Hand-over after the visit to the toy brand

They sell finger spinners and want one that flies: a battery toy that a child of eight or over pinches between thumb and finger, flicks, and lets go. It flies by itself, comes back and is caught. There is no remote control. They own the name and packaging, and we build it under contract, 200,000 a year.

What they asked for:

- It carries its own weight in the air throughout a charge. One charge gives about 4 minutes of powered flight, in short throws with pauses.
- It recharges within 40 minutes from 5 V. They already pack a micro-USB cable with other toys; its plug body is 10.6 × 8.5 mm and must seat fully.
- It fits a box insert of 90 × 90 × 45 mm and weighs at most 30 g, since it will hit people.
- It still turns freely under a hard pinch of 50 N at the middle of the finger grips. A catching hand may push the outer edge inward with 20 N.
- A 10 mm ball, their gauge for a child's fingertip, can't get in to anything that runs under power.
- Nothing pulls off at 90 N, their laboratory's tension test. The battery can be reached only with a tool.
- It is used indoors, up to 30 °C, often by children who won't let it rest.
- It shows red, green and blue light in flight, and has a real off switch for shipping.
- The outside is deep metallic red, like the rest of their range.

Price: they need it at 6 US dollars ex works, without packaging. They have turned down two offers over that, so please treat it as fixed.

How it flies, what it is made of and who supplies the parts are ours to decide.

The designer's answer:

**Something to hold that doesn't stop the spin**

With no remote, the toy must keep its own attitude. A still frame with two or more motors and active control would do it, but a second motor, propeller and gear add about 5 g and the dearest bought part again. At 6 dollars I want one motor. Its reaction will turn the body anyway, so I make the body useful: a cage of pitched vanes that turns against the propeller and adds lift, while its rim holds the tilt of the throw.

The fingers then need something that doesn't turn. Two caps on stub bearings in the cage would send the 50 N pinch through bearings and plastic. Instead one spindle runs from cap to cap, and cage and propeller both turn round it. The caps bottom on the spindle, so a pinch can't squeeze the rotors. Three PTFE washers with 0.1 mm at each face leave 0.6 mm of end float.

The spindle is 1.98 mm thick. A child may also pinch at the edge: 50 N at the lower cap's outer ring, 14.2 mm off the axis, is 710 N·mm, and over a section modulus of 0.76 mm³ that is 930 MPa. Soft stainless would bend, so it is 420, hardened and ground. Two 2 × 5 × 1.5 mm ball bearings, 19.2 mm apart, carry the cage.

**Lift from one small motor**

The box allows 90 mm. I take 80 mm for the rim, which leaves a 68 mm propeller about 2.5 mm inside the rim's screw bosses. I aim at 20 g; my sum of the pieces comes to about 23 g. Ideal hover power, T^1.5/√(2ρA), is 1.15 W at 23 g and 1.7 W at the allowed 30 g. Small blades in a cage waste more than half, so lift limits the mass before the brief does.

A coreless 8 × 16 mm motor is light and cheap, but turns at 53,800 rpm at full throttle. Directly driven, the blade tips would pass 190 m/s, and the motor would sit where the spindle must go. So it stands 7.04 mm off the axis, and a 10-tooth pinion drives 36 teeth moulded on the propeller, module 0.3. That gives about 14,900 rpm between propeller and cage. Hover needs 0.56 mN·m at the motor, or 1.8 mN·m at the propeller after a gear efficiency of 0.9. The motor gives 2.2 rated and 2.9 at the 2.5 A limit.

The propeller is PA6, tough in the blades and a good partner for an acetal pinion. Its teeth are long and the roots deep, so that small errors of centre distance neither jam nor skip them. It runs on a greased brass bush. Lift passes from the bush through a washer to the lower bearing and the cage.

**An off-centre motor in a spinning body**

Motor and rotor weigh 3.4 g: at 7.04 mm, 24 g·mm. At the cage's estimated 2,450 rpm that would pull with 1.6 N, seven times the weight. The cell goes opposite, 3.0 g at 6.4 mm, which takes back 19 g·mm. The switch, the light strip and the cell's wall take up the rest, and two deeper arcs in the rim's lip trim the balance.

The spin presses the cell against a flat wall. On its other side only foam fills a 1.05 mm gap, so the pouch can swell by a tenth.

**Moulds that open straight**

At 200,000 a year the large pieces are injection moulded, and the price asks for two-plate tools without slides. ABS takes the metallic coat and suits thin mouldings. The cage splits at the rim, 17 mm above the lower face:

- The upper half carries the hub tower, eight vanes and three rings. The tower is widest where the vanes spring from it and drafted away both ways. Where a ring crosses a vane, a web fills the gap that would otherwise be an undercut.
- The lower half has two rings and sixteen ribs. Its mould halves pass each other in the slots round the rim.

Bearings and motor sit on small crush ribs, which forgive moulding tolerance better than a plain press bore. All seven screws are the same 1.2 × 5 mm. The bush is turned and the spindle cut from wire.

**Charging, light and heat**

The board is a C round motor and spindle, near the tower's top, with the socket at its edge. The plug would hit the innermost ring, so that ring is open there, and the vane under the plug has a level root. About 0.3 mm is left.

Three LEDs stand on a strip along one vane, and the spin draws them into circles. The slide switch is rated 0.3 A, so it carries only controller, gate drive and lights; without gate drive the motor stops. All seven leads turn with the cage, and none crosses a joint.

In hover the winding alone loses 1.6² × 0.43 = 1.1 W, or 1.9² × 0.43 = 1.6 W if hover takes full throttle. I estimate that unbroken hover would take the can beyond 80 °C, too warm for its ABS seat. Air drawn in at the cover passes down the motor and out through the tower's floor, and a thermistor bedded against the can stops the motor. That cuts a hover after roughly a minute, sooner at full throttle; throws with pauses should stay cooler.

**Building it up**

Lower bearing, light strip, motor with pinion, cell and board go into the upper cage, and three screws close the cover with the other bearing. The spindle stands in the lower cap; washer, propeller, washer, body and last washer drop over it, and the upper cap is pressed on. The lower cage then passes over the lower cap and takes four screws. Undoing those four bares the propeller for cleaning.

**Check against the brief**

- *Own weight through a charge:* missed by calculation, and the weakest point. I estimate full-throttle lift of 1.2 times the weight at 3.7 V, but only 1.0 once the tower's shadow and the drag of rings and ribs are counted. By that stricter sum the toy sinks as soon as the cell falls below 3.7 V, before the charge is used up. So motor, gear and propeller must be sized again for the cell's lowest voltage; the box has room for a wider rim, which adds weight.
- *Return to the thrower:* to be tested; if it drifts off, the vanes' pitch must change.
- *4 minutes:* missed by the same stricter sum. 0.37 Wh at 4.4 W is 5 minutes, before the cell's losses at this drain. But where only full throttle carries the weight, 100 mAh at 1.9 A is 3.2 minutes, so the new drive needs a larger cell, still charged within 40 minutes. That takes a larger tower, as this one is full, and a new balance.
- *40 minutes' charge:* met by calculation for the present cell. 100 mAh at 0.25 A is 24 minutes, about 28 with the taper.
- *Plug:* to be tested with their cable; the 0.3 mm holds at nominal sizes only. The tower's wall also stands 0.9 mm in front of the socket's mouth. If either keeps the plug out, the vane's root must drop or the socket move outward.
- *Size:* met, 80.4 mm over the screw beads and 40 mm high.
- *30 g:* met at the estimated 23 g, which leaves 7 g for the changes in this list.
- *50 N pinch:* met at the middle, where 50 N on the 1.96 mm² flat of the spindle's end is 26 MPa on the caps; ABS yields at about 40, so the end float stays. At the edge the spindle holds, as hardened 420 yields at some 1,300 MPa, but the bore round it would be overloaded in either cap, and so would one spoke of either cap taking the push alone. If the lower cap breaks, a thumb meets the propeller: both caps need metal hubs and stronger spokes, worked out for this load.
- *20 N at the rim:* to be tested. The push lies nearly 10 mm below the vane roots, so the closed rim and rings must share some 200 N·mm among the vanes. The stress in their necks has to be worked out, and how far the rim gives toward the propeller, about 2.5 mm away; thicker necks would help both.
- *10 mm ball:* met for the propeller and gears; the widest way in is 7.8 mm, at the open ring. The turning cage itself can be touched, since the hand must catch it; but it runs under power too, so we must ask the brand whether their gauge rule allows that.
- *90 N pull:* missed. The caps are only pressed on, which keeps assembly cheap, but a press fit in ABS slackens with time and can't be counted on for 90 N. Their hubs must lock onto the spindle, the upper one by a screw, so that a tool still opens the way to the battery; this costs a part. The lock has to be worked out together with the metal hubs, since even an M1 thread takes 0.79 of the 1.96 mm² at the spindle's end that carries the pinch. All other joints are to be tested, first the light strip, which only glue holds and which may need a catch. None of the changes that this list still asks for is in the model below, and all of them hold up its release.
- *Battery behind a tool:* met by the cover's three screws. They lie under the upper cap, which has to be pulled off first.
- *30 °C without rest:* to be tested; the thermistor protects the seat at the cost of flight time. That loss stays open: the new motor's heat in throws without rest has to be calculated, and the vents or the seat's plastic changed if it still cuts out.
- *Lights, off switch:* the switch is met; the lights aren't shown on a low cell. At full throttle 1.9 A through 0.3 Ω takes even 3.7 V down to 3.1 V, about what green and blue LEDs need, so their supply must be worked out. The motor's transistor stays connected to the cell when off, but has no gate drive.
- *Metallic red:* met. Caps, hub cover and switch slider take the same coat as the cage; left in plain grey or black, they would break the red just where the fingers hold it. The bearings' seats in cover and upper cage are masked, as paint would tighten them. Four more pieces to coat add painting cost.
- *6 dollars:* not costed. One motor, tools without slides, one bearing size and one screw serve it; the larger cell, the caps' metal hubs and lock, and the extra paint work against it and must be priced before release.

design.py (build123d, millimetres) builds the pieces and their assembly, and ends with product, the parts list, where each made piece names the folder of its shop programs. Its other words: bodies: what moves as one, the first standing still; joins: how the copies of a body hold; joints: a tree, each at 0 in the pose drawn; holds_by: the pair that keeps a setting, or hand, or load; stops: copies that meet at the end of a range; couples: gears, screws, belts and cables; cables: drawn only; order: each copy with the way it comes from, and how far; show: about six seconds of the product at work; yearly: how many are made in a year; spec: the ratings, loads, sizes and flows of such a product; drives: what moves each axis; balances: it walks, flies, swims or balances. Part 1 of 2:

FILE: design.py
"""Flying spinner: a hand-thrown toy with one motor. The motor turns a propeller one way and, by its
reaction, the vaned cage the other way. Both run round a spindle that carries the two finger caps.

The mouldings that stand on the centre line share one datum: the face of the lower cap."""
from functools import cache
from math import acos, cos, degrees, radians, sin, tan

from build123d import *


RIM_R, HEIGHT = 40, 40
WALL = 1
FOOT = (Align.CENTER, Align.CENTER, Align.MIN)
HEAD = (Align.CENTER, Align.CENTER, Align.MAX)

# Rim: the upper half sits on the lower one at the seam, piloted by a lip and clocked by four tabs
SEAM_Z, RIM_TOP, RIM_BOTTOM = 17, 19.6, 8.7
BAND_IN_R, LIP_Z, LIP_R, LIP_PLAY = 39.05, 16.2, (37.9, 38.75), 0.1
RIM_INNER_EDGE = (37.6, 19)
SLOT_Z = (13.3, 14.5)
SLOT_ANGLE, SLOT_POST_ANGLE = 14, 1.6
SLOT_SILL_R, SLOT_HEAD_R = 38.85, 39  # the sill ends inside the band over it, so that the mould's halves pass in the slots
TAB_W, TAB_Z, TAB_PLAY = 5.6, (14.9, 17.8), 0.15
TRIM_Z, TRIM_AT, TRIM_ANGLE = 14.6, (300, 347), 35  # two deeper arcs of the lip, set in the tool, bring the cage's balance within 0.5 g mm
RIM_SCREW_R, RIM_SCREW_Z, RIM_BOSS_D, RIM_RECESS_D = 38, 18.2, 2.7, 3.2
BEAD_R, BEAD_Z = 2.2, 9.8  # each screw's boss shows as a bead down the outside of the band

# Rings and ribs: (radius, height) of their middles
UPPER_RING_D, LOWER_RING_D, RIB_D, RIBS = 1.2, 1.1, 1, 16
UPPER_RINGS = [(17.5, 27), (22.6, 26), (31, 24)]
LOWER_RINGS = [(22, 4), (30.6, 6)]
RIB_END = (37.2, 9.4)

# Vanes: along the vane; the high edge and the low edge, each across and up; the section's thickness, more where it is cut aslant
VANES, VANE_AT, VANE_CAMBER = 8, 26, 0.2
VANE_ROWS = [
    (12, -1.7, 32.0, -7.0, 26.6, 1.8),
    (15, -1.8, 28.4, -7.1, 23.0, 1.5),
    (18, -1.8, 26.7, -7.2, 21.3, 1.2),
    (21, -1.7, 26.1, -7.3, 20.7, 1.1),
    (24, -1.7, 25.6, -7.2, 20.2, 1.1),
    (27, -1.5, 25.0, -6.7, 19.8, 1.1),
    (30, -1.1, 24.2, -5.9, 19.3, 1.15),
    (33, -0.3, 22.8, -4.7, 18.6, 1.3),
    (36, 0.9, 20.5, -3.1, 17.7, 1.4),
    (39, 2.2, 17.7, -1.2, 16.8, 1.5),
]
VANE_END_R = 38.6
# The charging plug lies between two vanes: there the inner ring is open, and the vane that slopes under the plug has a level root
PLUG_VANE_AT, PLUG_VANE_Z, RING_ENDS = VANE_AT + 6 * 360 / VANES, 26.1, (289.2, 245)
RIM_FIXINGS = VANES // 2  # screws, and as many tabs between them
NECK_Y, NECK_END, SHOULDER = -4.3, 18.4, (17.4, -6.7, 23)
LUG_Y, LUG_W, LUG_END, LUG_Z = 0.6, 2, 16.7, 22.4  # each under a drafted facet of the tower

# Tower: widest at the belt where the vanes spring from it, and drafted away from there
TOWER_R, TOWER_Z, TOWER_BELT = 14.2, (13.8, 34.2), (27.6, 30.2)
TOWER_BORE, TOWER_TOP_R, TOWER_EDGE = (12.88, 13.15), 14.13, 0.3
FLOOR_Z = TOWER_Z[0] + WALL
TUBE_R, TUBE_BORE_R = 2.25, 1.15  # keeps cell and leads off the spindle
POSTS, POSTS_AT, POST_R, POST_D, POST_TOP = 3, 75, 11.4, 2.9, 32.4
LEDGES_AT, LEDGE_R = (55, 245, 295), 12  # under the board
PINS_AT = (*LEDGES_AT, 176)  # of the cover, on the board
SOCKET_AT, NOTCH_W = 270, 8.2  # notch for a micro-USB B socket
SWITCH_AT = 135
LIGHT_AT = VANE_AT + 4 * 360 / VANES
WIRE_SLOT_Y, WIRE_SLOT_W, WIRE_SLOT_Z = 0.7, 1.8, (30.6, 32.6)  # for the light strip's leads
VENT_D, VENTS = 3.6, [(1, 6.4), (1, -6.4), (6.2, 7.8), (4.4, -9.1)]  # the propeller draws air in at the cover's window, down the motor and out here

# Tapping screws 1.2 x 5
SCREW_D, SCREW_L, SCREW_HEAD_D, SCREW_HEAD_H = 1.2, 5, 2.3, 1
PILOT_D, PILOT_DEPTH, CLEAR_D, RECESS_D = 0.96, 4.6, 1.3, 2.5

# Spindle, 682 ball bearings and thrust washers
SPINDLE_D, SPINDLE_L, SPINDLE_CHAMFER = 1.98, 37, 0.2
SPINDLE_Z = (HEIGHT - SPINDLE_L) / 2
SPINDLE_KNURL = 3.2  # at both ends, ground flush so that it passes the bearings; drawn plain
BEARING_BORE, BEARING_D, BEARING_W = 2, 5, 1.5
SEAT_BOSS_R, SHOULDER_D = 3.65, 3.8
# Bearings and motor clear their bores and sit on half-round ribs. These crush, and leave under 20 MPa in the wall round them; sizes a side
SEAT_PLAY, SEAT_CRUSH, SEAT_RIBS, SEAT_RIB_R = 0.09, 0.1, 6, 0.2
LOWER_BEARING_Z, UPPER_BEARING_Z = TOWER_Z[0], 33
WASHER_BORE, WASHER_D, WASHER_T, FLOAT = 2.1, 3.2, 0.3, 0.1  # float at each face of a washer: 0.6 in all, so that a pinch can't bind the rotors

# Gears: long teeth and deep roots, so that they neither jam nor skip with their centres 0.1 off either way
MODULE, PRESSURE_ANGLE, BACKLASH, DEDENDUM, CENTRE_PLAY = 0.3, 20, 0.09, 1.5, 0.05
WHEEL_TEETH, WHEEL_ADDENDUM = 36, 1.2
PINION_TEETH, PINION_SHIFT, PINION_ADDENDUM, PINION_Z, PINION_W, PINION_BORE = 10, 0.3, 0.95, 11.6, 2.2, 0.96
PINION_HUB_D, PINION_HUB_H = 3.8, 1.3  # over the teeth: it bears the press on the shaft
RATIO = WHEEL_TEETH / PINION_TEETH
MOTOR_X = MODULE * ((WHEEL_TEETH + PINION_TEETH) / 2 + PINION_SHIFT) + CENTRE_PLAY

# Coreless motor 816
MOTOR_D, MOTOR_L, SHAFT_D = 8, 16, 1
SHAFT_KNURL_D, SHAFT_KNURL_TEETH, SHAFT_KNURL_L = 1.06, 10, 3
MOTOR_Z = 16
MOTOR_TOP = MOTOR_Z + MOTOR_L
COLLAR_PLAY, COLLAR_REACH, COLLAR_GAP, COLLAR_LEADS_Y = 0.15, 1, 4.4, 1.2
ROTOR_D, ROTOR_L, ROTOR_Z = 4.5, 11, 1.5
MOTOR_SEAT_H, PINION_HOLE_D = 3.2, 6.4  # the hole bares the can's face to the propeller's air
# 0.43 ohm, 0.38 mN m an ampere. Hover: 49000 rpm, 0.56 mN m, 1.6 A at 2.7 V. Full throttle, with a hot winding and the cell at 3.7 V
# behind 0.3 ohm: 53800 rpm, 1.9 A, which lifts 1.2 times the weight. Peak: at the controller's limit, which is the cell's 25C
MOTOR_RPM, MOTOR_RATED, MOTOR_PEAK, GEAR_EFFICIENCY, CURRENT_LIMIT = 53800, 0.00067, 0.0009, 0.9, 2.5

# Propeller: along the blade, leading and trailing edge across it, height of the middle, pitch angle, thickness.
# The spin pulls the blades flat, so their roots are thick and their tips stand high: the tips then still clear the lower cage
BLADES, PROPELLER_R, PROPELLER_AT, TIP_CORNER = 3, 34, 260, 2.6
BLADE_NOSE, BLADE_TAIL, BLADE_BELLY = 0.75, 0.55, 0.25  # the belly lies so far under the chord; the rest of the thickness is on the back
BLADE_ROWS = [
    (3, -3.3, 2.7, 9.2, 15, 1.5),
    (7, -4.0, 3.1, 9.2, 15, 1.5),
    (11, -4.6, 3.5, 9.6, 18, 1.4),
    (15, -5.1, 3.7, 10.4, 22, 1.1),
    (19, -5.3, 3.8, 11.2, 21, 0.9),
    (23, -5.1, 3.7, 11.7, 19, 0.8),
    (27, -4.6, 3.6, 12.0, 17, 0.8),
    (31, -3.9, 3.4, 12.2, 15, 0.8),
    (35, -3.1, 3.1, 12.4, 13, 0.8),
]
BUSH_D, BUSH_BORE, BUSH_L, BUSH_CHAMFER, BUSH_SEAT_D = 4.1, 2.03, 7, 0.2, 4  # pressed in, runs greased on the spindle
BUSH_KNURL = (1.5, 5.5)  # drawn plain
BUSH_Z = LOWER_BEARING_Z - WASHER_T - 2 * FLOAT - BUSH_L
DRUM_R, DRUM_Z, DRUM_WALL, WHEEL_TOP = 5.85, (6.6, 10.9), 0.9, 13.15

# Hub cover and caps
COVER_T, COVER_PLAY, COVER_LEAD_IN, COVER_SCREW_Z, TONGUE_PLAY = 1.2, 0.1, 0.3, 33.45, 0.15  # sunk flush in the tower
COVER_Z, COVER_R = TOWER_Z[1] - COVER_T, TOWER_BORE[1] - COVER_PLAY
WINDOW, LAMP_D = (3.6, 11), 2.2  # air inlet over the motor; hole over the charging lamp, which is seen through the cap's slots
CAP_R, CAP_H, CAP_T, CAP_DISH, CAP_AT = 12.5, 5, 1.15, 0.3, 67
CAP_SLOTS, CAP_GROOVE, CAP_SPOKE_W = [(9.4, 11.2), (7, 8.3)], (4.7, 5.7), 2
SPOKES = 4
CAP_HUB_R, CAP_FIT = 2.2, (-0.005, 0.05)  # a side: a snug bore, and ribs that settle into the knurl; pressed on until the spindle bottoms
CAP_RIB_T, UPPER_CAP_RIB_Z, LOWER_CAP_RIB_Z = 1.1, (35.2, 36.5), 4.2  # behind the spokes, against a pinch or a knock
LOWER_CAP_RINGS, LOWER_CAP_DISC_R = [(13.6, 14.75), (8.7, 10.1)], 5
LOWER_CAP_H, LOWER_CAP_T = 2.5, 1.1

# Cell 601417, on its long edge opposite the motor
CELL_T, CELL_H, CELL_L, CELL_EDGE = 6, 14, 17, 1
CELL_END = (3.6, 2, 12)  # its protection board, taped onto the sealed end
CELL_BACK_X = -9.4  # a flat wall, which the spin presses it against. Cell, wall, switch and light strip stand against the motor's weight
CELL_FACE_X = CELL_BACK_X + CELL_T
CELL_ROOM, CELL_WALL_T, FOAM_WALL = 1.05, 1.15, (10, 12.4)  # only foam lies in this room, so that the pouch may swell by a tenth
FOAM_T, FOAM_W, FOAM_H, FOAM_CORNER, FOAM_Z = 1.5, 8, 8, 0.5, 22
SHIELD_T = 0.2  # film between the cell's pouch and the board

# Control board
BOARD_R, BOARD_T, BOARD_Z, BOARD_ARMS = 13, 0.8, 29.4, (6, 9)
BOARD_TOP = BOARD_Z + BOARD_T
CELL_PADS, MOTOR_PADS, LIGHT_PADS = [(5.8, 9), (-0.2, 11.3), (-2.4, 10.9)], [(7.7, 7.9), (7.7, 5.7)], [(-3.4, 5.4), (-3.2, 3.6)]  # plus, minus, the cell's thermistor
LAMP = (5, -8.7)

# Micro-USB B socket, Amphenol 10118194. Its flared mouth overhangs the board; each pair of legs: behind the mouth, across, and the size of its slots
SOCKET_W, SOCKET_H, SOCKET_L, SOCKET_MOUTH_R, SOCKET_OVERHANG, SOCKET_FLARE = 7.4, 2.4, 5, 13.3, 0.7, 0.25
SOCKET_MOUTH = (6.9, 1.85, 3.8)
SOCKET_LEGS = [(2.15, 3.5, (1.15, 0.5)), (4.85, 2.5, (0.55, 0.85))]

# Side slide switch PCM12, and the slider on its knob that stands out of the tower's wall
SWITCH_R, SWITCH_SIZE, SWITCH_BACK, KNOB_W, KNOB_L, KNOB_T, THROW = 9.7, (2.6, 6.7, 1.4), 1, 1.3, 1.5, 0.8, 1.5
SWITCH_FRONT = SWITCH_SIZE[0] - SWITCH_BACK
SLIDER_W, SLIDER_H, SLIDER_FLANGE, SLIDER_PROUD, SLIDER_PLAY, SLIDER_GRIP = 3.4, 2.2, (1, 6.8), 1.6, 0.1, 0.04
SLIDER_Z = BOARD_TOP + SLIDER_PLAY

# Notches in the tower's wall, which tongues of the cover close: angle, offset, width, sill, head
NOTCHES = [(SOCKET_AT, 0, NOTCH_W, BOARD_TOP - SOCKET_FLARE - TONGUE_PLAY, BOARD_TOP + SOCKET_H + SOCKET_FLARE + TONGUE_PLAY),
           (SWITCH_AT, 0, SLIDER_W + THROW + 0.4, SLIDER_Z - 0.25, SLIDER_Z + SLIDER_H + 0.2),
           (LIGHT_AT, WIRE_SLOT_Y, WIRE_SLOT_W, *WIRE_SLOT_Z)]

# Light strip: an arc that stands on edge under one vane
LEDS = (("red", 83), ("green", 70), ("blue", 55))  # from the hub outward, by their angle on the arc
STRIP_CENTRE, STRIP_R, STRIP_ANGLES, STRIP_Y, STRIP_T = (15.3, -5.3), (27.8, 31), (51, 90), -1.9, 0.8
STRIP_PADS = [(1.1, -30), (1.1, -28.8)]  # plus, minus


def polar(r, angle, z=0):
    return (r * cos(radians(angle)), r * sin(radians(angle)), z)


def lean(height, angle=1):
    """What a draft of that angle takes off over a height."""
    return height * tan(radians(angle))


def turned(*profile):
    """A body of revolution about the centre line from its (r, z) corners."""
    with BuildPart() as body:
        with BuildSketch(Plane.XZ):
            Polygon(*profile, align=None)
        revolve(axis=Axis.Z)
    return body.part


def sector(r0, r1, a0, a1):
    """A piece of a flat ring between two radii and two angles."""
    with BuildSketch() as face:
        with BuildLine():
            inner, outer = CenterArc((0, 0), r0, a0, a1 - a0), CenterArc((0, 0), r1, a0, a1 - a0)
            Line(inner @ 0, outer @ 0)
            Line(inner @ 1, outer @ 1)
        make_face()
    return face.sketch


def foil(x, y0, z0, y1, z1, nose, thick, tail, camber):
    """The section of a vane or blade at x: cambered, with round edges about (y0, z0) and (y1, z1)."""
    a, b = Vector(x, y0, z0), Vector(x, y1, z1)
    along = (b - a).normalized()
    up = Vector(0, -along.Z, along.Y) * (1 if along.Y > 0 else -1)
    middle = (a + b) / 2 + up * camber
    with BuildLine() as edge:
        ThreePointArc(a + up * nose / 2, middle + up * thick / 2, b + up * tail / 2)
        ThreePointArc(b + up * tail / 2, b + along * tail / 2, b - up * tail / 2)
        ThreePointArc(b - up * tail / 2, middle - up * thick / 2, a - up * nose / 2)
        ThreePointArc(a - up * nose / 2, a - along * nose / 2, a + up * nose / 2)
    return Face(Wire(edge.edges()))


def over_foil(x, y0, z0, y1, z1, margin, top):
    """The room over a foil's chord, which widens upward by 3 degrees."""
    out = 1 if y0 > y1 else -1
    corners = [(y0, z0), (y0 + out * margin, z0), (y0 + out * (margin + lean(top - z0, 3)), top),
               (y1 - out * (margin + lean(top - z1, 3)), top), (y1 - out * margin, z1), (y1, z1)]
    return Face(Wire.make_polygon([(x, y, z) for y, z in corners]))


def pilot():
    """The cored hole for a tapping screw, down from z = 0: lead-in, grip, and room for the point."""
    r = PILOT_D / 2
    return turned((0, 0), (r + 0.17, 0), (r + 0.02, -0.2), (r - 0.02, 1.2 - PILOT_DEPTH), (0.25, -PILOT_DEPTH), (0, -PILOT_DEPTH))


def ribbed_seat(d, depth, play=SEAT_PLAY, crush=SEAT_CRUSH, draft=0):
    """The room of a seat for a part of diameter d, from its floor at z = 0 up to its mouth: crush ribs and a lead-in."""
    r = d / 2 + play
    with BuildPart() as room:
        with BuildSketch():
            Circle(r)
        extrude(amount=depth, taper=-draft)
        with PolarLocations(d / 2 - crush + SEAT_RIB_R, SEAT_RIBS, 180 / SEAT_RIBS):
            Cylinder(SEAT_RIB_R, depth, align=FOOT, mode=Mode.SUBTRACT)
        with Locations((0, 0, depth)):
            Cone(r - 0.25, r + 0.1, 0.4, align=HEAD)
    return room.part


def gear_outline(teeth, shift=0, addendum=1):
    """Involute teeth, the first on +x; each wheel gives half of the backlash."""
    pitch_r, alpha = MODULE * teeth / 2, radians(PRESSURE_ANGLE)
    base_r, tip_r, root_r = pitch_r * cos(alpha), pitch_r + MODULE * (addendum + shift), pitch_r - MODULE * (DEDENDUM - shift)
    involute = lambda a: degrees(tan(a) - a)
    at_pitch = 90 / teeth + degrees((shift * MODULE * tan(alpha) - BACKLASH / 4) / pitch_r)
    half = lambda r: at_pitch + involute(alpha) - involute(acos(min(base_r / r, 1)))
    radii, step = (root_r, pitch_r, tip_r), 360 / teeth
    with BuildSketch() as outline:
        with BuildLine():
            for a in (k * step for k in range(teeth)):
                ThreePointArc(*(polar(r, a - half(r)) for r in radii))
                Line(polar(tip_r, a - half(tip_r)), polar(tip_r, a + half(tip_r)))
                ThreePointArc(*(polar(r, a + half(r)) for r in reversed(radii)))
                Line(polar(root_r, a + half(root_r)), polar(root_r, a + step - half(root_r)))
        make_face()
    return outline.sketch


# ---------------------------------------------------------------- upper cage

@cache
def neck_notch():
    """What narrows a vane to its neck at the tower. It leans, which drafts the neck's side and the shoulder."""
    x, y, z = SHOULDER
    with BuildPart() as notch:
        with BuildSketch(Plane.XY.offset(z - 8)):
            with BuildLine():
                Polyline((x + 1.2, y - 1.9), (x + 1.2, -12), (8, -12), (8, NECK_Y), (NECK_END, NECK_Y), (x, y))
                TangentArc((x, y), (x + 1.2, y - 1.9), tangent=(x - NECK_END, y - NECK_Y))
            make_face()
        extrude(amount=20, dir=(-lean(1, 3), -lean(1, 1.5), 1))
    return Pos(lean(8, 3), lean(8, 1.5)) * notch.part


def vane_rows(level):
    """A vane's rows; with a level root, none rises over PLUG_VANE_Z."""
    drop = lambda z: max(z - PLUG_VANE_Z, 0) if level else 0
    return [(x, y0, z0 - drop(z0), y1, z1 - drop(z0), t) for x, y0, z0, y1, z1, t in VANE_ROWS]


@cache
def vane(level=False):
    """One pitched vane along +x."""
    sections, notch = [foil(*chord, t, t, t, VANE_CAMBER) for *chord, t in vane_rows(level)], neck_notch()
    with BuildPart() as part:
        loft(sections)
        add(notch, mode=Mode.SUBTRACT)
        Cylinder(VANE_END_R, HEIGHT, align=FOOT, rotation=(0, 0, 180), mode=Mode.INTERSECT)
    return part.part


@cache
def over_vane(level=False, margin=0.2, lift=0):
    """The room over a vane and a margin beside it. What crosses it is webbed down to the vane, or it would be an undercut."""
    sections = [Pos(Z=lift) * over_foil(*chord, t / 2 + margin, row[2] + 3) for (*chord, t), row in zip(vane_rows(level), VANE_ROWS)]
    notch = neck_notch()
    with BuildPart() as room:
        loft(sections)
        add(notch, mode=Mode.SUBTRACT)
    return room.part


def vane_places(level):
    """Where the vane with the level root stands, or where the others do."""
    return [Rot(Z=a) for a in (VANE_AT + k * 360 / VANES for k in range(VANES)) if (a == PLUG_VANE_AT) == level]


@cache
def skirts():
    """Drafted walls under the rings and the rim's inner edge; the webs are what of them lies over a vane."""
    half, (edge_r, edge_z) = UPPER_RING_D / 2 + 0.04, RIM_INNER_EDGE
    foot = half + lean(9)
    walls = [turned((r - half, z - 0.05), (r - 0.35, z + 0.3), (r + 0.35, z + 0.3), (r + half, z - 0.05), (r + foot, z - 9), (r - foot, z - 9)) for r, z in UPPER_RINGS]
    return walls + [turned((edge_r - 0.1, edge_z), (edge_r + 0.3, edge_z + 0.35), (VANE_END_R - 0.2, edge_z + 0.2), (VANE_END_R - 0.2, LIP_Z), (edge_r - 0.16, LIP_Z))]


@cache
def upper_rim():
    (edge_r, edge_z), lip_r = RIM_INNER_EDGE, BAND_IN_R - LIP_PLAY
    with BuildPart() as rim:
        with BuildSketch(Plane.XZ):
            with BuildLine():
                Polyline((edge_r, edge_z), (37.85, 17.6), (LIP_R[0], LIP_Z), (LIP_R[1], LIP_Z), (lip_r, LIP_Z + 0.3), (lip_r, SEAM_Z), (39.6, SEAM_Z))
                RadiusArc((39.6, SEAM_Z), (38.6, RIM_TOP - 0.25), -4.5)
                ThreePointArc((38.6, RIM_TOP - 0.25), (38.05, RIM_TOP), (edge_r, edge_z))
            make_face()
        revolve(axis=Axis.Z)
    return rim.part


@cache
def over_lug():
    """The room of a lug and over it, which widens upward."""
    with BuildPart() as room:
        with BuildSketch(Plane.XY.offset(LUG_Z)):
            with Locations((LUG_END, LUG_Y)):
                Rectangle(LUG_END - TOWER_R + 0.6, LUG_W, align=(Align.MAX, Align.CENTER))
        extrude(amount=9, taper=-1)
    return room.part


def facet(shelf):
    """A drafted skin on the tower, from its belt down to a shelf of that reach."""
    top, inside, belt = LUG_Z + WALL, TOWER_R - 0.8, TOWER_BELT[1] + 0.2
    return Rot(Z=180) * turned((inside, LUG_Z), (shelf, LUG_Z), (shelf, top), (TOWER_R + 0.15, top), (TOWER_R + 0.03, belt), (inside, belt))


@cache
def lug():
    """The small shelf beside each vane's root, under a drafted facet of the tower."""
    return facet(LUG_END + 1) & over_lug()


@cache
def vane_with_webs(level):
    """Webs fill the gaps between the vane and what lies over it."""
    room = over_vane(level)
    webs = [room & skirt for skirt in skirts()]
    if level:
        webs[0] &= extrude(sector(TOWER_R, RIM_R, RING_ENDS[0] - PLUG_VANE_AT + 0.1, 45), HEIGHT, dir=(0, 0, 1))
        webs.append(room & facet(TOWER_R + 0.16))
    return [vane(level), *webs]


def strip_plane(y):
    """Upright along a vane, through the centre of the light strip's arc."""
    return Plane(origin=(STRIP_CENTRE[0], y, STRIP_CENTRE[1]), x_dir=(1, 0, 0), z_dir=(0, 1, 0))


@cache
def strip_web():
    """The fin under one vane that the light strip is glued to."""
    face, room = sector(STRIP_R[1] - 1.7, STRIP_R[1] + 3, -STRIP_ANGLES[1] + 2, -STRIP_ANGLES[0] - 1), over_vane()
    with BuildPart() as web:
        with BuildSketch(strip_plane(STRIP_Y)):
            add(face)
        extrude(amount=-WALL)
        add(room, mode=Mode.SUBTRACT)
    return min(web.solids(), key=lambda s: s.center().Z)


@cache
def tower_room():
    """The hollow of the tower, less all that stands in it."""
    (low_r, top_r), top, seat_r, seat_h = TOWER_BORE, TOWER_Z[1], MOTOR_D / 2 + WALL + 0.25, MOTOR_Z + MOTOR_SEAT_H - FLOOR_Z
    bore = turned((0, FLOOR_Z), (low_r, FLOOR_Z), (top_r, top), (top_r, top + 1), (0, top + 1))
    seat_top = LOWER_BEARING_Z + BEARING_W
    boss = turned((0, FLOOR_Z), (BEARING_D / 2 + 0.8, FLOOR_Z), (BEARING_D / 2 + 0.65, seat_top + 0.3), (TUBE_R - 0.3, seat_top + 1.5), (0, seat_top + 1.5))
    floor, foam_x = Plane.XY.offset(FLOOR_Z), CELL_FACE_X + CELL_ROOM
    with BuildPart() as walls:
        # Flat walls either side of the cell, with lead-ins: it lies on the outer one, and its foam on the inner one
        for x, side, length, height in ((CELL_BACK_X, -1, 2 * low_r, BOARD_Z - FLOOR_Z), (foam_x, 1, *FOAM_WALL)):
            with BuildSketch(floor):
                with Locations((x + side * CELL_WALL_T / 2, 0)):
                    Rectangle(CELL_WALL_T, length)
            wall = extrude(amount=height, taper=0.55, mode=Mode.PRIVATE)
            add(wall.chamfer(0.35, None, [wall.edges().group_by(Axis.Z)[-1].sort_by(Axis.X)[-(side < 0)]]))
    with BuildPart() as fittings:
        # Tube round the spindle, on the bearing's boss
        with BuildSketch(floor):
            Circle(TUBE_R)
        extrude(amount=BOARD_Z - FLOOR_Z, taper=0.8)
        with BuildSketch(floor):
            Rectangle(TUBE_R - 0.4, 2 * TUBE_R - 0.1, align=(Align.MAX, Align.CENTER))
        extrude(amount=FOAM_WALL[1] - 0.5, taper=0.8)
        add(boss)
        # Motor seat, tied to tube and wall
        with Locations((MOTOR_X, 0, FLOOR_Z)):
            Cone(seat_r + lean(seat_h), seat_r, seat_h, align=FOOT, rotation=(0, 0, 90))
        with BuildSketch(floor):
            with Locations((TUBE_R, 0)):
                Rectangle(3, 3.4)
            with Locations((low_r - 1, 0)):
                Rectangle(2.8, 5)
        extrude(amount=seat_h, taper=1)
        add(walls.part)
        # Screw posts for the cover
        with BuildSketch(floor):
            with PolarLocations(POST_R + 0.75, POSTS, POSTS_AT):
                SlotCenterToCenter(1.5, POST_D + 0.25)
        extrude(amount=POST_TOP - FLOOR_Z, taper=0.55)
        # Ledges for the board, and gussets at the posts
        with BuildSketch(floor):
            with PolarLocations(low_r, POSTS, POSTS_AT):
                Rectangle(3.1, 3.1, rotation=45)
            with Locations(*(Rot(Z=a) * Pos(LEDGE_R, 0) for a in LEDGES_AT)):
                Rectangle(2, 1.25, align=(Align.MIN, Align.CENTER))
        extrude(amount=BOARD_Z - FLOOR_Z, taper=0.6)
    with BuildPart() as room:
        add(bore)
        add(fittings.part, mode=Mode.SUBTRACT)
    return room.part


@cache
def tower_notches():
    """Open at the top: for the socket, the switch's slider and the light strip's leads."""
    with BuildPart() as notches:
        for angle, y, width, sill, _ in NOTCHES:
            with BuildSketch(Plane.XY.offset(sill).rotated((0, 0, angle))):
                with Locations((TOWER_R - 0.7, y)):
                    Rectangle(2.6, width)
            extrude(amount=TOWER_Z[1] - sill + 0.5, taper=-1)
    return notches.part


@cache
def make_upper_cage():
    bottom, top = TOWER_Z
    tower = turned((0, bottom), (TOWER_R - 0.8, bottom), (TOWER_R - 0.35, bottom + 0.5), (TOWER_R, TOWER_BELT[0]), (TOWER_R, TOWER_BELT[1]),
                   (TOWER_TOP_R, top - TOWER_EDGE), (TOWER_TOP_R - TOWER_EDGE, top), (0, top))
    seat_top = LOWER_BEARING_Z + BEARING_W
    bore = turned((0, seat_top), (SHOULDER_D / 2, seat_top), (SHOULDER_D / 2, seat_top + 0.2), (TUBE_BORE_R + lean(BOARD_Z - seat_top, 0.8), seat_top + 0.2),
                  (TUBE_BORE_R, BOARD_Z), (0, BOARD_Z))
    bearing_seat, motor_seat = ribbed_seat(BEARING_D, BEARING_W), ribbed_seat(MOTOR_D, MOTOR_SEAT_H, SEAT_PLAY - 0.03, draft=0.8)
    hole_r = PINION_HOLE_D / 2
    pinion_hole = turned((0, bottom), (hole_r + 0.05, bottom), (hole_r, FLOOR_Z - 0.3), (hole_r + 0.05, MOTOR_Z), (0, MOTOR_Z))
    shelf, rim, room, notches, fin = lug(), upper_rim(), tower_room(), tower_notches(), strip_web()
    vanes = {level: vane_with_webs(level) for level in (False, True)}
    tab = turned((BAND_IN_R - 0.5, TAB_Z[1]), (RIM_R - 0.5, TAB_Z[1]), (RIM_R - 0.05, TAB_Z[1] - 0.6), (RIM_R - 0.05, TAB_Z[0]),
                 (BAND_IN_R, TAB_Z[0]), (BAND_IN_R - 0.3, LIP_Z + 0.1), (BAND_IN_R - 0.5, LIP_Z + 0.1))
    tab &= Box(RIM_R + 1, TAB_W, HEIGHT, align=(Align.MIN, Align.CENTER, Align.MIN))
    with BuildPart() as cage:
        add(tower)
        add(rim)
        with BuildSketch(Plane.XZ.rotated((0, 0, RING_ENDS[0]))):
            with Locations(UPPER_RINGS[0]):
                Circle(UPPER_RING_D / 2)
        revolve(axis=Axis.Z, revolution_arc=(RING_ENDS[1] - RING_ENDS[0]) % 360)
        for r, z in UPPER_RINGS[1:]:
            with Locations((0, 0, z)):
                Torus(r, UPPER_RING_D / 2)
        for level, features in vanes.items():
            with Locations(*vane_places(level)):
                for feature in features:
                    add(feature)
        with PolarLocations(0, VANES, VANE_AT):
            add(shelf)
        with Locations(Rot(Z=LIGHT_AT)):
            add(fin)
        for start in TRIM_AT:
            with BuildSketch(Plane.XZ.rotated((0, 0, start))):
                Polygon((LIP_R[0] + 0.03, TRIM_Z), (LIP_R[1] - 0.03, TRIM_Z), (LIP_R[1], LIP_Z), (LIP_R[0], LIP_Z), align=None)
            revolve(axis=Axis.Z, revolution_arc=TRIM_ANGLE)
        # Tabs and screw pads take turns at the vanes' tips
        with PolarLocations(0, RIM_FIXINGS, VANE_AT + 360 / VANES):
            add(tab)
        with PolarLocations(RIM_SCREW_R, RIM_FIXINGS, VANE_AT):
            with Locations((0, 0, SEAM_Z)):
                Cylinder(RIM_RECESS_D / 2 - 0.03, RIM_SCREW_Z - SEAM_Z, align=FOOT)
                Cylinder(RIM_BOSS_D / 2 + 0.3, 2, align=HEAD, mode=Mode.SUBTRACT)
            with Locations((0, 0, RIM_SCREW_Z)):
                Cylinder(RIM_RECESS_D / 2, 4, align=FOOT, mode=Mode.SUBTRACT)
                Cylinder(CLEAR_D / 2, 3, align=HEAD, mode=Mode.SUBTRACT)
        # Inside of the tower
        add(room, mode=Mode.SUBTRACT)
        add(bore, mode=Mode.SUBTRACT)
        with Locations(Pos(Z=seat_top) * Rot(X=180)):
            add(bearing_seat, mode=Mode.SUBTRACT)
        with Locations((MOTOR_X, 0, MOTOR_Z)):
            add(motor_seat, mode=Mode.SUBTRACT)
        with Locations((MOTOR_X, 0)):
            add(pinion_hole, mode=Mode.SUBTRACT)
        with Locations(*((x, y, FLOOR_Z) for x, y in VENTS)):
            Cylinder(VENT_D / 2, WALL, align=HEAD, mode=Mode.SUBTRACT)
        with Locations((0, 0, POST_TOP)), PolarLocations(POST_R, POSTS, POSTS_AT):
            add(pilot(), mode=Mode.SUBTRACT)
        add(notches, mode=Mode.SUBTRACT)
    return cage.part


# ---------------------------------------------------------------- lower cage

@cache
def lower_rim():
    """The band: upright above the slots, drawn in below them."""
    (low, high), end_z = SLOT_Z, RIB_END[1]
    with BuildPart() as rim:
        with BuildSketch(Plane.XZ):
            with BuildLine():
                Polyline((SLOT_SILL_R - 0.95, low), (SLOT_HEAD_R - 0.2, high - 0.1), (SLOT_HEAD_R, high), (BAND_IN_R, SEAM_Z), (RIM_R - 0.3, SEAM_Z),
                         (RIM_R - 0.03, SEAM_Z - 0.3), (RIM_R, high + 0.1), (RIM_R - 0.15, high - 0.5), (SLOT_SILL_R, low))
                RadiusArc((SLOT_SILL_R, low), (37.6, RIM_BOTTOM + 0.3), 10)
                ThreePointArc((37.6, RIM_BOTTOM + 0.3), (37.1, RIM_BOTTOM), (36.6, end_z))
                RadiusArc((36.6, end_z), (SLOT_SILL_R - 0.95, low), -9)
            make_face()
        revolve(axis=Axis.Z)
    return rim.part


@cache
def make_lower_cage():
    rim, (low, high), pitch = lower_rim(), SLOT_Z, 360 / VANES
    slot = sector(RIM_R - 3, RIM_R + 1, SLOT_POST_ANGLE / 2, SLOT_POST_ANGLE / 2 + SLOT_ANGLE)
    foot = RIB_END[1] + 0.1
    boss_room = turned((30, foot), (37.4, foot), (38.4, 11.6), (RIM_R - 0.3, high - 0.6), (RIM_R - 0.3, SEAM_Z), (30, SEAM_Z))
    bead = turned((0, BEAD_Z), (0.1, BEAD_Z), (BEAD_R, high + 0.1), (BEAD_R - 0.05, SEAM_Z - 0.35), (BEAD_R - 0.4, SEAM_Z), (0, SEAM_Z))
    outside = turned((RIB_END[0], RIB_END[1]), (RIM_R + 1, RIB_END[1]), (RIM_R + 1, SEAM_Z), (RIM_R - 0.6, SEAM_Z), (RIM_R - 0.6, high), (SLOT_SILL_R - 0.4, low - 0.6))
    with BuildPart() as boss:
        with Locations((RIM_SCREW_R, 0, SEAM_Z)):
            Cone(RIM_BOSS_D / 2 + lean(8, 0.6), RIM_BOSS_D / 2, 8, align=HEAD)
        add(boss_room, mode=Mode.INTERSECT)
        add(Pos(RIM_SCREW_R, 0) * bead & Rot(Z=180) * outside)
    with BuildPart() as rib:
        with BuildLine(Plane.XZ) as path:
            ThreePointArc(*LOWER_RINGS, RIB_END)
        with BuildSketch(Plane(path.line @ 0, x_dir=(0, 1, 0), z_dir=path.line % 0)):
            Circle(RIB_D / 2)
        sweep()
    with BuildPart() as cage:
        add(rim)
        with BuildSketch(Plane.XY.offset(low)):
            for start in (0, -SLOT_ANGLE - SLOT_POST_ANGLE):
                with PolarLocations(0, VANES, VANE_AT + pitch / 2 + start):
                    add(slot)
        extrude(amount=high - low, mode=Mode.SUBTRACT)
        for r, z in LOWER_RINGS:
            with Locations((0, 0, z)):
                Torus(r, LOWER_RING_D / 2, rotation=(0, 0, VANE_AT + 180 / RIBS))
        with PolarLocations(0, RIBS, VANE_AT):
            add(rib.part)
        with Locations((0, 0, TAB_Z[0] - TAB_PLAY)), PolarLocations(RIM_R, RIM_FIXINGS, VANE_AT + pitch):
            Box(4, TAB_W + 2 * TAB_PLAY, 3, align=FOOT, mode=Mode.SUBTRACT)
        with PolarLocations(0, RIM_FIXINGS, VANE_AT):
            add(boss.part)
        with Locations((0, 0, SEAM_Z)), PolarLocations(RIM_SCREW_R, RIM_FIXINGS, VANE_AT):
            add(pilot(), mode=Mode.SUBTRACT)
    return cage.part


# ---------------------------------------------------------------- cover, slider and caps

@cache
def make_hub_cover():
    top, boss_top, boss_bottom = TOWER_Z[1], UPPER_BEARING_Z + BEARING_W, UPPER_BEARING_Z - COVER_T
    plate = turned((TUBE_BORE_R, boss_bottom), (SEAT_BOSS_R - 0.45, boss_bottom), (SEAT_BOSS_R, COVER_Z), (COVER_R - COVER_LEAD_IN, COVER_Z), (COVER_R, COVER_Z + COVER_LEAD_IN),
                   (COVER_R - 0.02, top), (SEAT_BOSS_R + 0.3, top), (SEAT_BOSS_R, boss_top), (SHOULDER_D / 2, boss_top), (SHOULDER_D / 2, UPPER_BEARING_Z - 0.15),
                   (TUBE_BORE_R, UPPER_BEARING_Z - 0.15))
    bore_r, mouth, bearing_seat = MOTOR_D / 2 + COLLAR_PLAY, MOTOR_TOP - COLLAR_REACH, ribbed_seat(BEARING_D, BEARING_W)
    with BuildPart() as collar:
        add(turned((bore_r, mouth + 0.3), (bore_r + 0.2, mouth), (bore_r + WALL, mouth), (bore_r + WALL + 0.04, COVER_Z), (bore_r, COVER_Z)))
        with Locations((0, 0, COVER_Z)):
            Box(COLLAR_GAP, 2 * MOTOR_D, 3, align=HEAD, mode=Mode.SUBTRACT)
        with Locations((0, COLLAR_LEADS_Y, COVER_Z)):
            Box(MOTOR_D, MOTOR_D, 3, align=(Align.MIN, Align.MIN, Align.MAX), mode=Mode.SUBTRACT)
    with BuildPart() as cover:
        add(plate)
        with Locations((0, 0, UPPER_BEARING_Z)):
            add(bearing_seat, mode=Mode.SUBTRACT)
        # Tongues that close the tower's notches
        for angle, y, width, _, head in NOTCHES:
            with BuildSketch(Plane.XY.offset(head).rotated((0, 0, angle))):
                Circle(TOWER_TOP_R - 0.04)
                Circle(COVER_R - 0.4, mode=Mode.SUBTRACT)
                with Locations((TOWER_R, y)):
                    Rectangle(6, width + 0.1 - 2 * TONGUE_PLAY, mode=Mode.INTERSECT)
            extrude(amount=top - head)
        # Two jaws that steady the motor's top, with air and leads passing between them, and a pin that keeps it from rising
        with Locations((MOTOR_X, 0)):
            add(collar.part)
        with Locations((MOTOR_X, 0, MOTOR_TOP + COLLAR_PLAY)):
            Cylinder(bore_r - 0.02, 1, align=HEAD, mode=Mode.SUBTRACT)
        with Locations((MOTOR_X + bore_r - 0.5, 0, COVER_Z)):
            Cone(0.75, 0.8, COVER_Z - MOTOR_TOP - COLLAR_PLAY, align=HEAD)
        # Pins that hold the board down
        with Locations(*(polar(LEDGE_R + 0.05, a, COVER_Z) for a in PINS_AT)):
            Cone(0.5, 0.6, COVER_Z - BOARD_TOP, align=HEAD)
        # Feet on the posts, under the screws' recesses
        with PolarLocations(POST_R, POSTS, POSTS_AT):
            with Locations((0, 0, COVER_Z + COVER_LEAD_IN)):
                Cylinder(POST_D / 2 + 0.1, COVER_Z + COVER_LEAD_IN - POST_TOP, align=HEAD)
            with Locations((0, 0, COVER_SCREW_Z)):
                Cylinder(RECESS_D / 2, 1, align=FOOT, mode=Mode.SUBTRACT)
                Box(2, RECESS_D - 0.2, 1, align=(Align.MIN, Align.CENTER, Align.MIN), mode=Mode.SUBTRACT)
                Cylinder(CLEAR_D / 2, 2, align=HEAD, mode=Mode.SUBTRACT)
        with BuildSketch(Plane.XY.offset(COVER_Z)):
            with Locations((MOTOR_X, 0)):
                RectangleRounded(*WINDOW, 0.8)
            with Locations(LAMP):
                Circle(LAMP_D / 2)
        extrude(amount=COVER_T, mode=Mode.SUBTRACT)
    return cover.part


def make_switch_slider():
    """From its back at x = 0: a flange that the tower's wall keeps in, a fork for the switch's knob, and a notched nose for the finger."""
    reach = TOWER_R + SLIDER_PROUD - (SWITCH_R + SWITCH_FRONT + SLIDER_PLAY)
    with BuildPart() as slider:
        with BuildSketch() as outline:
            Rectangle(*SLIDER_FLANGE, align=(Align.MIN, Align.CENTER))
            Rectangle(reach, SLIDER_W, align=(Align.MIN, Align.CENTER))
            fillet(outline.vertices().group_by(Axis.X)[-1], 0.5)
            fillet(outline.vertices().group_by(Axis.X)[1], 0.25)
            with Locations((reach + 0.5, 0)):
                Circle(0.8, mode=Mode.SUBTRACT)
            Rectangle(KNOB_L, KNOB_W - SLIDER_GRIP, align=(Align.MIN, Align.CENTER), mode=Mode.SUBTRACT)
            chamfer(outline.vertices().group_by(Axis.X)[0].filter_by_position(Axis.Y, -KNOB_W, KNOB_W), 0.2)
        extrude(amount=SLIDER_H)
    return slider.part


@cache
def make_upper_cap():
    bottom, under, hub_z = HEIGHT - CAP_H, HEIGHT - CAP_T, UPPER_BEARING_Z + BEARING_W + WASHER_T + 2 * FLOAT
    dish_r, top_r = CAP_SLOTS[1][1] + 0.1, CAP_R - lean(CAP_H, 1.5)
    seat, (root_z, end_z) = ribbed_seat(SPINDLE_D, SPINDLE_Z + SPINDLE_L - hub_z, *CAP_FIT), UPPER_CAP_RIB_Z
    side = [(CAP_HUB_R + 2, root_z), (dish_r, end_z), (CAP_R, end_z), (CAP_R, HEIGHT)]
    with BuildPart() as rib:
        with BuildSketch(Plane.XY.offset(HEIGHT - CAP_T / 2)):
            Rectangle(2 * CAP_R - WALL, CAP_RIB_T + 0.1)
        extrude(amount=-CAP_H, taper=0.6)
        with BuildSketch(Plane.XZ):
            Polygon(*side, *((-x, z) for x, z in reversed(side)), align=None)
        extrude(amount=CAP_RIB_T, both=True, mode=Mode.INTERSECT)
    with BuildPart() as cap:
        with BuildSketch(Plane.XZ) as profile:
            Polygon((0, hub_z), (CAP_HUB_R - 0.1, hub_z), (CAP_HUB_R, under - CAP_DISH), (CAP_GROOVE[1] + 0.6, under - CAP_DISH), (dish_r, under),
                    (top_r - WALL, under), (CAP_R - WALL, bottom + 0.4), (CAP_R - WALL + 0.4, bottom), (CAP_R, bottom), (top_r, HEIGHT), (dish_r, HEIGHT),
                    (CAP_GROOVE[1] + 0.6, HEIGHT - CAP_DISH), (0, HEIGHT - CAP_DISH), align=None)
            fillet(profile.vertices().group_by(Axis.Y)[-1].sort_by(Axis.X)[-1], 0.5)
        revolve(axis=Axis.Z)
        with PolarLocations(0, SPOKES // 2, angular_range=180):
            add(rib.part)
        # Two rows of slots and a shallow groove between four spokes
        for rows, depth in ((CAP_SLOTS, CAP_T + CAP_DISH + 0.1), ([CAP_GROOVE], CAP_DISH + 0.2)):
            with BuildSketch(Plane.XY.offset(HEIGHT)):
                for r0, r1 in rows:
                    Circle(r1)
                    Circle(r0, mode=Mode.SUBTRACT)
                with PolarLocations(0, SPOKES // 2, angular_range=180):
                    Rectangle(2 * CAP_R, CAP_SPOKE_W, mode=Mode.SUBTRACT)
            extrude(amount=-depth, mode=Mode.SUBTRACT)
        with Locations((0, 0, HEIGHT - CAP_DISH)):
            Cone(0.4, 0.7, 0.2, align=HEAD, mode=Mode.SUBTRACT)
        with Locations(Pos(Z=SPINDLE_Z + SPINDLE_L) * Rot(X=180)):
            add(seat, mode=Mode.SUBTRACT)
    return cap.part


@cache
def make_lower_cap():
    (inner_r, outer_r), hub_z = LOWER_CAP_RINGS[0], BUSH_Z - WASHER_T - 2 * FLOAT
    ring = turned((inner_r, 0), (outer_r - 0.35, 0), (outer_r - 0.05, 0.3), (outer_r, LOWER_CAP_T), (outer_r - 0.05, LOWER_CAP_H), (inner_r + 0.15, LOWER_CAP_H), (inner_r, LOWER_CAP_T))
    seat = ribbed_seat(SPINDLE_D, hub_z - SPINDLE_Z, *CAP_FIT)
    with BuildPart() as cap:
        with BuildSketch():
            Circle(LOWER_CAP_RINGS[1][1])
            Circle(LOWER_CAP_RINGS[1][0], mode=Mode.SUBTRACT)
            Circle(LOWER_CAP_DISC_R)
            with PolarLocations(0, SPOKES // 2, angular_range=180):
                Rectangle(2 * inner_r + 0.6, CAP_SPOKE_W)
        extrude(amount=LOWER_CAP_T)
        add(ring)
        for angle in range(0, 180, 360 // SPOKES):
            with BuildSketch(Plane.XZ.rotated((0, 0, angle))):
                end = inner_r + 0.5
                Polygon((-end, 0.5), (end, 0.5), (end, LOWER_CAP_H - 0.2), (1, LOWER_CAP_RIB_Z), (-1, LOWER_CAP_RIB_Z), (-end, LOWER_CAP_H - 0.2), align=None)
            extrude(amount=CAP_RIB_T / 2, both=True)
        Cone(CAP_HUB_R + 0.15, CAP_HUB_R - 0.1, hub_z, align=FOOT)
        with Locations((0, 0, SPINDLE_Z)):
            add(seat, mode=Mode.SUBTRACT)
    return cap.part


# ---------------------------------------------------------------- propeller and its drive

def blade_chords():
    """Each row of a blade as x, then leading and trailing edge, each across and up."""
    rise = lambda y, lead, trail, pitch: ((lead + trail) / 2 - y) * tan(radians(pitch))
    return [(x, lead, z + rise(lead, lead, trail, pitch), trail, z + rise(trail, lead, trail, pitch)) for x, lead, trail, z, pitch, _ in BLADE_ROWS]


@cache
def make_propeller():
    (bottom, top), boss_r, seat_r = DRUM_Z, BUSH_SEAT_D / 2 + DRUM_WALL, BUSH_SEAT_D / 2
    sections = [foil(*chord, BLADE_NOSE, t, BLADE_TAIL, t / 2 - BLADE_BELLY) for chord, (*_, t) in zip(blade_chords(), BLADE_ROWS)]
    teeth = gear_outline(WHEEL_TEETH, addendum=WHEEL_ADDENDUM)
    drum = turned((0, bottom), (DRUM_R - lean(top - bottom, 0.6), bottom), (DRUM_R, top), (0, top))
    hollow = turned((boss_r, bottom), (DRUM_R - 0.85, bottom), (DRUM_R - 0.9, top - 1.1), (4.1, top - 0.6), (4.05, WHEEL_TOP - DRUM_WALL), (boss_r + 0.08, WHEEL_TOP - DRUM_WALL))
    seat = turned((0, bottom), (seat_r, bottom), (seat_r, WHEEL_TOP - 0.3), (seat_r + 0.15, WHEEL_TOP), (0, WHEEL_TOP))
    _, lead, trail, *_ = BLADE_ROWS[-2]
    with BuildPart() as blade:
        loft(sections)
        with BuildSketch() as plan:
            Polygon((0, lead - 9), (PROPELLER_R, lead + 0.1), (PROPELLER_R, trail + 0.2), (0, trail + 6), align=None)
            fillet(plan.vertices().group_by(Axis.X)[-1], TIP_CORNER)
        extrude(amount=HEIGHT, mode=Mode.INTERSECT)
    with BuildPart() as propeller:
        add(drum)
        with PolarLocations(0, BLADES):
            add(blade.part)
        with BuildSketch(Plane.XY.offset(top)):
            add(teeth)
        extrude(amount=WHEEL_TOP - top)
        add(hollow, mode=Mode.SUBTRACT)
        add(seat, mode=Mode.SUBTRACT)
    return propeller.part


@cache
def make_pinion():
    teeth = gear_outline(PINION_TEETH, PINION_SHIFT, PINION_ADDENDUM)
    with BuildPart() as pinion:
        with BuildSketch():
            add(teeth)
        extrude(amount=PINION_W)
        with Locations((0, 0, PINION_W)):
            Cylinder(PINION_HUB_D / 2, PINION_HUB_H, align=FOOT)
        Hole(PINION_BORE / 2)
        with Locations((0, 0, PINION_W + PINION_HUB_H)):
            Cone(PINION_BORE / 2, PINION_BORE / 2 + 0.15, 0.3, align=HEAD, mode=Mode.SUBTRACT)
    return pinion.part


def make_bush():
    with BuildPart() as bush:
        Cylinder(BUSH_D / 2, BUSH_L, align=FOOT)
        chamfer(bush.edges().filter_by(GeomType.CIRCLE), BUSH_CHAMFER)
        Hole(BUSH_BORE / 2)
    return bush.part


def make_spindle():
    with BuildPart() as spindle:
        Cylinder(SPINDLE_D / 2, SPINDLE_L, align=FOOT)
        chamfer(spindle.edges().filter_by(GeomType.CIRCLE), SPINDLE_CHAMFER)
    return spindle.part


# ---------------------------------------------------------------- boards, foam and film

@cache
def board_outline():
    """Round, open toward the motor, with a flat under the socket's mouth and notches for the posts."""
    gap = MOTOR_D / 2 + 0.4
    with BuildSketch() as outline:
        Circle(BOARD_R)
        with Locations(Rot(Z=SOCKET_AT) * Pos(SOCKET_MOUTH_R - SOCKET_OVERHANG, 0)):
            Rectangle(1, NOTCH_W, align=(Align.MIN, Align.CENTER), mode=Mode.SUBTRACT)
        with Locations((MOTOR_X + 5, 0)):
            SlotCenterToCenter(10, 2 * gap, mode=Mode.SUBTRACT)
        with Locations((2.5, 0)):
            SlotCenterToCenter(5, 2 * TUBE_BORE_R + 0.5, mode=Mode.SUBTRACT)
        with PolarLocations(POST_R + 1.5, POSTS, POSTS_AT):
            SlotCenterToCenter(3, POST_D + 0.4, mode=Mode.SUBTRACT)
        for end, side in zip(BOARD_ARMS, (Align.MAX, Align.MIN)):
            with Locations((end, 0)):
                Rectangle(BOARD_R, BOARD_R, align=(Align.MIN, side), mode=Mode.SUBTRACT)
    return outline.sketch


def socket_slots():
    """Where the socket's legs stand, from its mouth, and the size of their slots."""
    return [((-back, side * across), size) for back, across, size in SOCKET_LEGS for side in (1, -1)]


def make_control_board():
    outline = board_outline()
    with BuildPart() as board:
        extrude(outline, amount=BOARD_T)
        with BuildSketch(Plane(polar(SOCKET_MOUTH_R, SOCKET_AT), x_dir=polar(1, SOCKET_AT), z_dir=(0, 0, 1))):
            for place, size in socket_slots():
                with Locations(place):
                    SlotOverall(max(size), min(size), rotation=90 * (size[1] > size[0]))
        extrude(amount=BOARD_T, mode=Mode.SUBTRACT)
    return board.part


def strip_outline():
    return sector(*STRIP_R, -STRIP_ANGLES[1], -STRIP_ANGLES[0])


def make_light_strip():
    outline = strip_outline()
    with BuildPart() as strip:
        extrude(outline, amount=STRIP_T, dir=(0, 0, 1))
    return strip.part

def make_foam_pad():
    with BuildPart() as pad:
        with BuildSketch():
            RectangleRounded(FOAM_H, FOAM_W, FOAM_CORNER)
        extrude(amount=FOAM_T)
    return pad.part


def make_cell_shield():
    with BuildPart() as shield:
        with BuildSketch():
            RectangleRounded(CELL_L, CELL_T, CELL_EDGE)
        extrude(amount=SHIELD_T)
    return shield.part


# ---------------------------------------------------------------- bought parts

def ring(bore, outside, width):
    with BuildPart() as part:
        Cylinder(outside / 2, width, align=FOOT)
        Hole(bore / 2)
    return part.part


def make_bearing_inner_ring():
    # An open bearing: balls and cage are drawn as part of the two rings
    return ring(BEARING_BORE, 3.3, BEARING_W)


def make_bearing_outer_ring():
    return ring(3.36, BEARING_D, BEARING_W)


def make_thrust_washer():
    return ring(WASHER_BORE, WASHER_D, WASHER_T)


def make_screw():
    r, head_r = SCREW_D / 2, SCREW_HEAD_D / 2
    blank = turned((0, -SCREW_L), (0.1, -SCREW_L), (r, 0.96 - SCREW_L), (r, 0), (head_r, 0), (head_r, 0.58), (0.75, SCREW_HEAD_H), (0, SCREW_HEAD_H))
    with BuildPart() as screw:
        add(blank)
        with Locations((0, 0, SCREW_HEAD_H)), PolarLocations(0, 2, angular_range=180):
            Box(1.3, 0.3, 0.5, align=HEAD, mode=Mode.SUBTRACT)
    return screw.part


def make_motor():
    with BuildPart() as motor:
        Cylinder(MOTOR_D / 2, MOTOR_L, align=FOOT)
        chamfer(motor.edges().filter_by(GeomType.CIRCLE), 0.2)
        Cylinder(1.5, 0.6, align=HEAD)
        Cylinder(SHAFT_D / 2 + 0.02, 3, mode=Mode.SUBTRACT)
        with Locations((0, 0, ROTOR_Z - 0.05)):
            Cylinder(ROTOR_D / 2 + 0.1, ROTOR_L + 0.1, align=FOOT, mode=Mode.SUBTRACT)
    return motor.part


def make_motor_rotor():
    with BuildPart() as rotor:
        with Locations((0, 0, PINION_Z - MOTOR_Z)):
            Cylinder(SHAFT_D / 2, MOTOR_Z - PINION_Z + ROTOR_Z, align=FOOT)
        with BuildSketch(Plane.XY.offset(PINION_Z - MOTOR_Z)):
            with PolarLocations(SHAFT_KNURL_D / 2 - 0.1, SHAFT_KNURL_TEETH):
                RegularPolygon(0.1, 3)
        extrude(amount=SHAFT_KNURL_L)
        with Locations((0, 0, ROTOR_Z)):
            Cylinder(ROTOR_D / 2, ROTOR_L, align=FOOT)
    return rotor.part


def make_cell():
    """The pouch, with its long seams folded round, and at +y its protection board."""
    with BuildPart() as cell:
        Box(CELL_T, CELL_L, CELL_H, align=FOOT)
        fillet(cell.edges().filter_by(Axis.Y), CELL_EDGE)
        with Locations((CELL_T / 2, CELL_L / 2, CELL_H / 2)):
            Box(*CELL_END, align=(Align.MAX, Align.MIN, Align.CENTER))
    return cell.part


def make_socket():
    """Micro-USB B, its mouth at x = 0 and facing +x."""
    width, height, depth = SOCKET_MOUTH
    wall = (SOCKET_H - height) / 2
    shape = lambda w, z0, z1: [(-w / 2 + 0.8, z0), (w / 2 - 0.8, z0), (w / 2, z0 + 0.75), (w / 2, z1), (-w / 2, z1), (-w / 2, z0 + 0.75)]
    shell, flared = shape(SOCKET_W, 0, SOCKET_H), shape(SOCKET_W + 2 * SOCKET_FLARE, -SOCKET_FLARE, SOCKET_H + SOCKET_FLARE)
    mouth = shape(width, wall, wall + height)
    with BuildPart() as socket:
        for outer, inner, length, mode in ((flared, shell, SOCKET_L, Mode.ADD), (shell, mouth, depth, Mode.SUBTRACT)):
            for x, corners in ((0, outer), (-2 * SOCKET_FLARE, inner), (-length, inner)):
                with BuildSketch(Plane.YZ.offset(x)):
                    Polygon(*corners, align=None)
            loft(ruled=True, mode=mode)
        with Locations((-0.6, 0, SOCKET_H - wall - 0.6)):
            Box(depth, 5, 0.6, align=(Align.MAX, Align.CENTER, Align.CENTER))
        for place, size in socket_slots():
            with Locations((*place, 0.1 - BOARD_T)):
                Box(*(side - 0.26 for side in size), BOARD_T + 0.8, align=FOOT)
    return socket.part


def make_switch():
    """About the origin of its lands, its knob toward +x. The solder tags and two pegs are undrawn."""
    with BuildPart() as switch:
        with Locations((-SWITCH_BACK, 0)):
            Box(*SWITCH_SIZE, align=(Align.MIN, Align.CENTER, Align.MIN))
        with Locations((SWITCH_FRONT, 0, SWITCH_SIZE[2] / 2)):
            Box(KNOB_L, KNOB_W + THROW, KNOB_T + 0.1, align=(Align.MAX, Align.CENTER, Align.CENTER), mode=Mode.SUBTRACT)
    return switch.part


def make_switch_knob():
    with BuildPart() as knob:
        with Locations((SWITCH_FRONT, 0, SWITCH_SIZE[2] / 2)):
            Box(2 * KNOB_L, KNOB_W, KNOB_T)
    return knob.part


ON_SWITCH = Rot(Z=SWITCH_AT) * Pos(SWITCH_R, 0, BOARD_TOP)
ON_STRIP = Rot(Z=LIGHT_AT) * strip_plane(STRIP_Y).location
BEARINGS_Z = (LOWER_BEARING_Z, UPPER_BEARING_Z)
WASHERS_Z = (BUSH_Z - FLOAT - WASHER_T, LOWER_BEARING_Z - FLOAT - WASHER_T, UPPER_BEARING_Z + BEARING_W + FLOAT)

if __name__ == "__main__":
    screw, washer, inner_ring, outer_ring = make_screw(), make_thrust_washer(), make_bearing_inner_ring(), make_bearing_outer_ring()
    assembly = Compound(children=[
        Location() * make_upper_cage(),  # Upper cage-1
        Location() * make_lower_cage(),  # Lower cage-1
        Location() * make_hub_cover(),  # Hub cover-1
        Rot(Z=CAP_AT) * make_upper_cap(),  # Upper cap-1
        Rot(Z=CAP_AT) * make_lower_cap(),  # Lower cap-1
        Pos(Z=SPINDLE_Z) * make_spindle(),  # Spindle-1
        Rot(Z=PROPELLER_AT) * make_propeller(),  # Propeller-1
        Pos(Z=BUSH_Z) * make_bush(),  # Bush-1
        Pos(MOTOR_X, 0, PINION_Z) * Rot(Z=180 / PINION_TEETH) * make_pinion(),  # Pinion-1
        Pos(MOTOR_X, 0, MOTOR_Z) * make_motor(),  # Motor-1
        Pos(MOTOR_X, 0, MOTOR_Z) * make_motor_rotor(),  # Motor rotor-1
        Pos(CELL_FACE_X - CELL_T / 2, 0, FLOOR_Z) * make_cell(),  # Cell-1
        Pos(CELL_FACE_X, 0, FOAM_Z) * Rot(Y=90) * make_foam_pad(),  # Foam pad-1
        Pos(Z=BOARD_Z) * make_control_board(),  # Control board-1
        Rot(Z=SOCKET_AT) * Pos(SOCKET_MOUTH_R, 0, BOARD_TOP) * make_socket(),  # Charging socket-1
        ON_SWITCH * make_switch(),  # Power switch-1
        ON_SWITCH * Pos(Y=THROW / 2) * make_switch_knob(),  # Switch knob-1
        ON_SWITCH * Pos(SWITCH_FRONT + SLIDER_PLAY, THROW / 2, SLIDER_PLAY) * make_switch_slider(),  # Switch slider-1
        ON_STRIP * make_light_strip(),  # Light strip-1
        Pos(CELL_FACE_X - CELL_T / 2, 0, FLOOR_Z + CELL_H) * Rot(Z=90) * make_cell_shield(),  # Cell shield-1
        *[Pos(Z=z) * outer_ring for z in BEARINGS_Z],  # Bearing outer ring
        *[Pos(Z=z) * inner_ring for z in BEARINGS_Z],  # Bearing inner ring
        *[Pos(Z=z) * washer for z in WASHERS_Z],  # Thrust washer
        *[Pos(polar(RIM_SCREW_R, VANE_AT + k * 360 / RIM_FIXINGS, RIM_SCREW_Z)) * screw for k in range(RIM_FIXINGS)],  # Screw
        *[Pos(polar(POST_R, POSTS_AT + k * 360 / POSTS, COVER_SCREW_Z)) * screw for k in range(POSTS)],  # Screw
    ])

RED_COAT = "#64242f paint"  # on all mouldings of the outside; the bearings' seats in hub cover and upper cage are masked
BEARING = "ball bearing 682, 2 x 5 x 1.5"
MOTOR = "coreless DC motor 816, 3.7 V, 1.9 A, 25000 rpm a volt, knurled 1 mm shaft"
SWITCH = "side slide switch SPDT PCM12, 6.7 x 2.6 x 1.4, 0.3 A"  # carries controller, gate drive and lights; the motor's current passes it by
UP, DOWN = [0, 0, 1], [0, 0, -1]
RIM_SCREWS, COVER_SCREWS = [f"Screw-{k}" for k in (1, 2, 3, 4)], [f"Screw-{k}" for k in (5, 6, 7)]

CELL_LEAD_D, MOTOR_LEAD_D, THIN_LEAD_D = 0.7, 0.6, 0.45
LIGHT_SLACK = [((-6, -5.4), (1, 0)), ((-4, -3.4), (0, 1)), ((-6.5, -1.4), (-1, 0)), ((-8.6, 0.6), (0, 1)), ((-6.6, 2.6), (1, 0.2))]


def lead(d, colour, *way):
    """A wire in the cage, through (point, direction) pairs."""
    return {"d": d, "finish": f"{colour} rubber", "through": [["cage", list(point), list(heading)] for point, heading in way]}
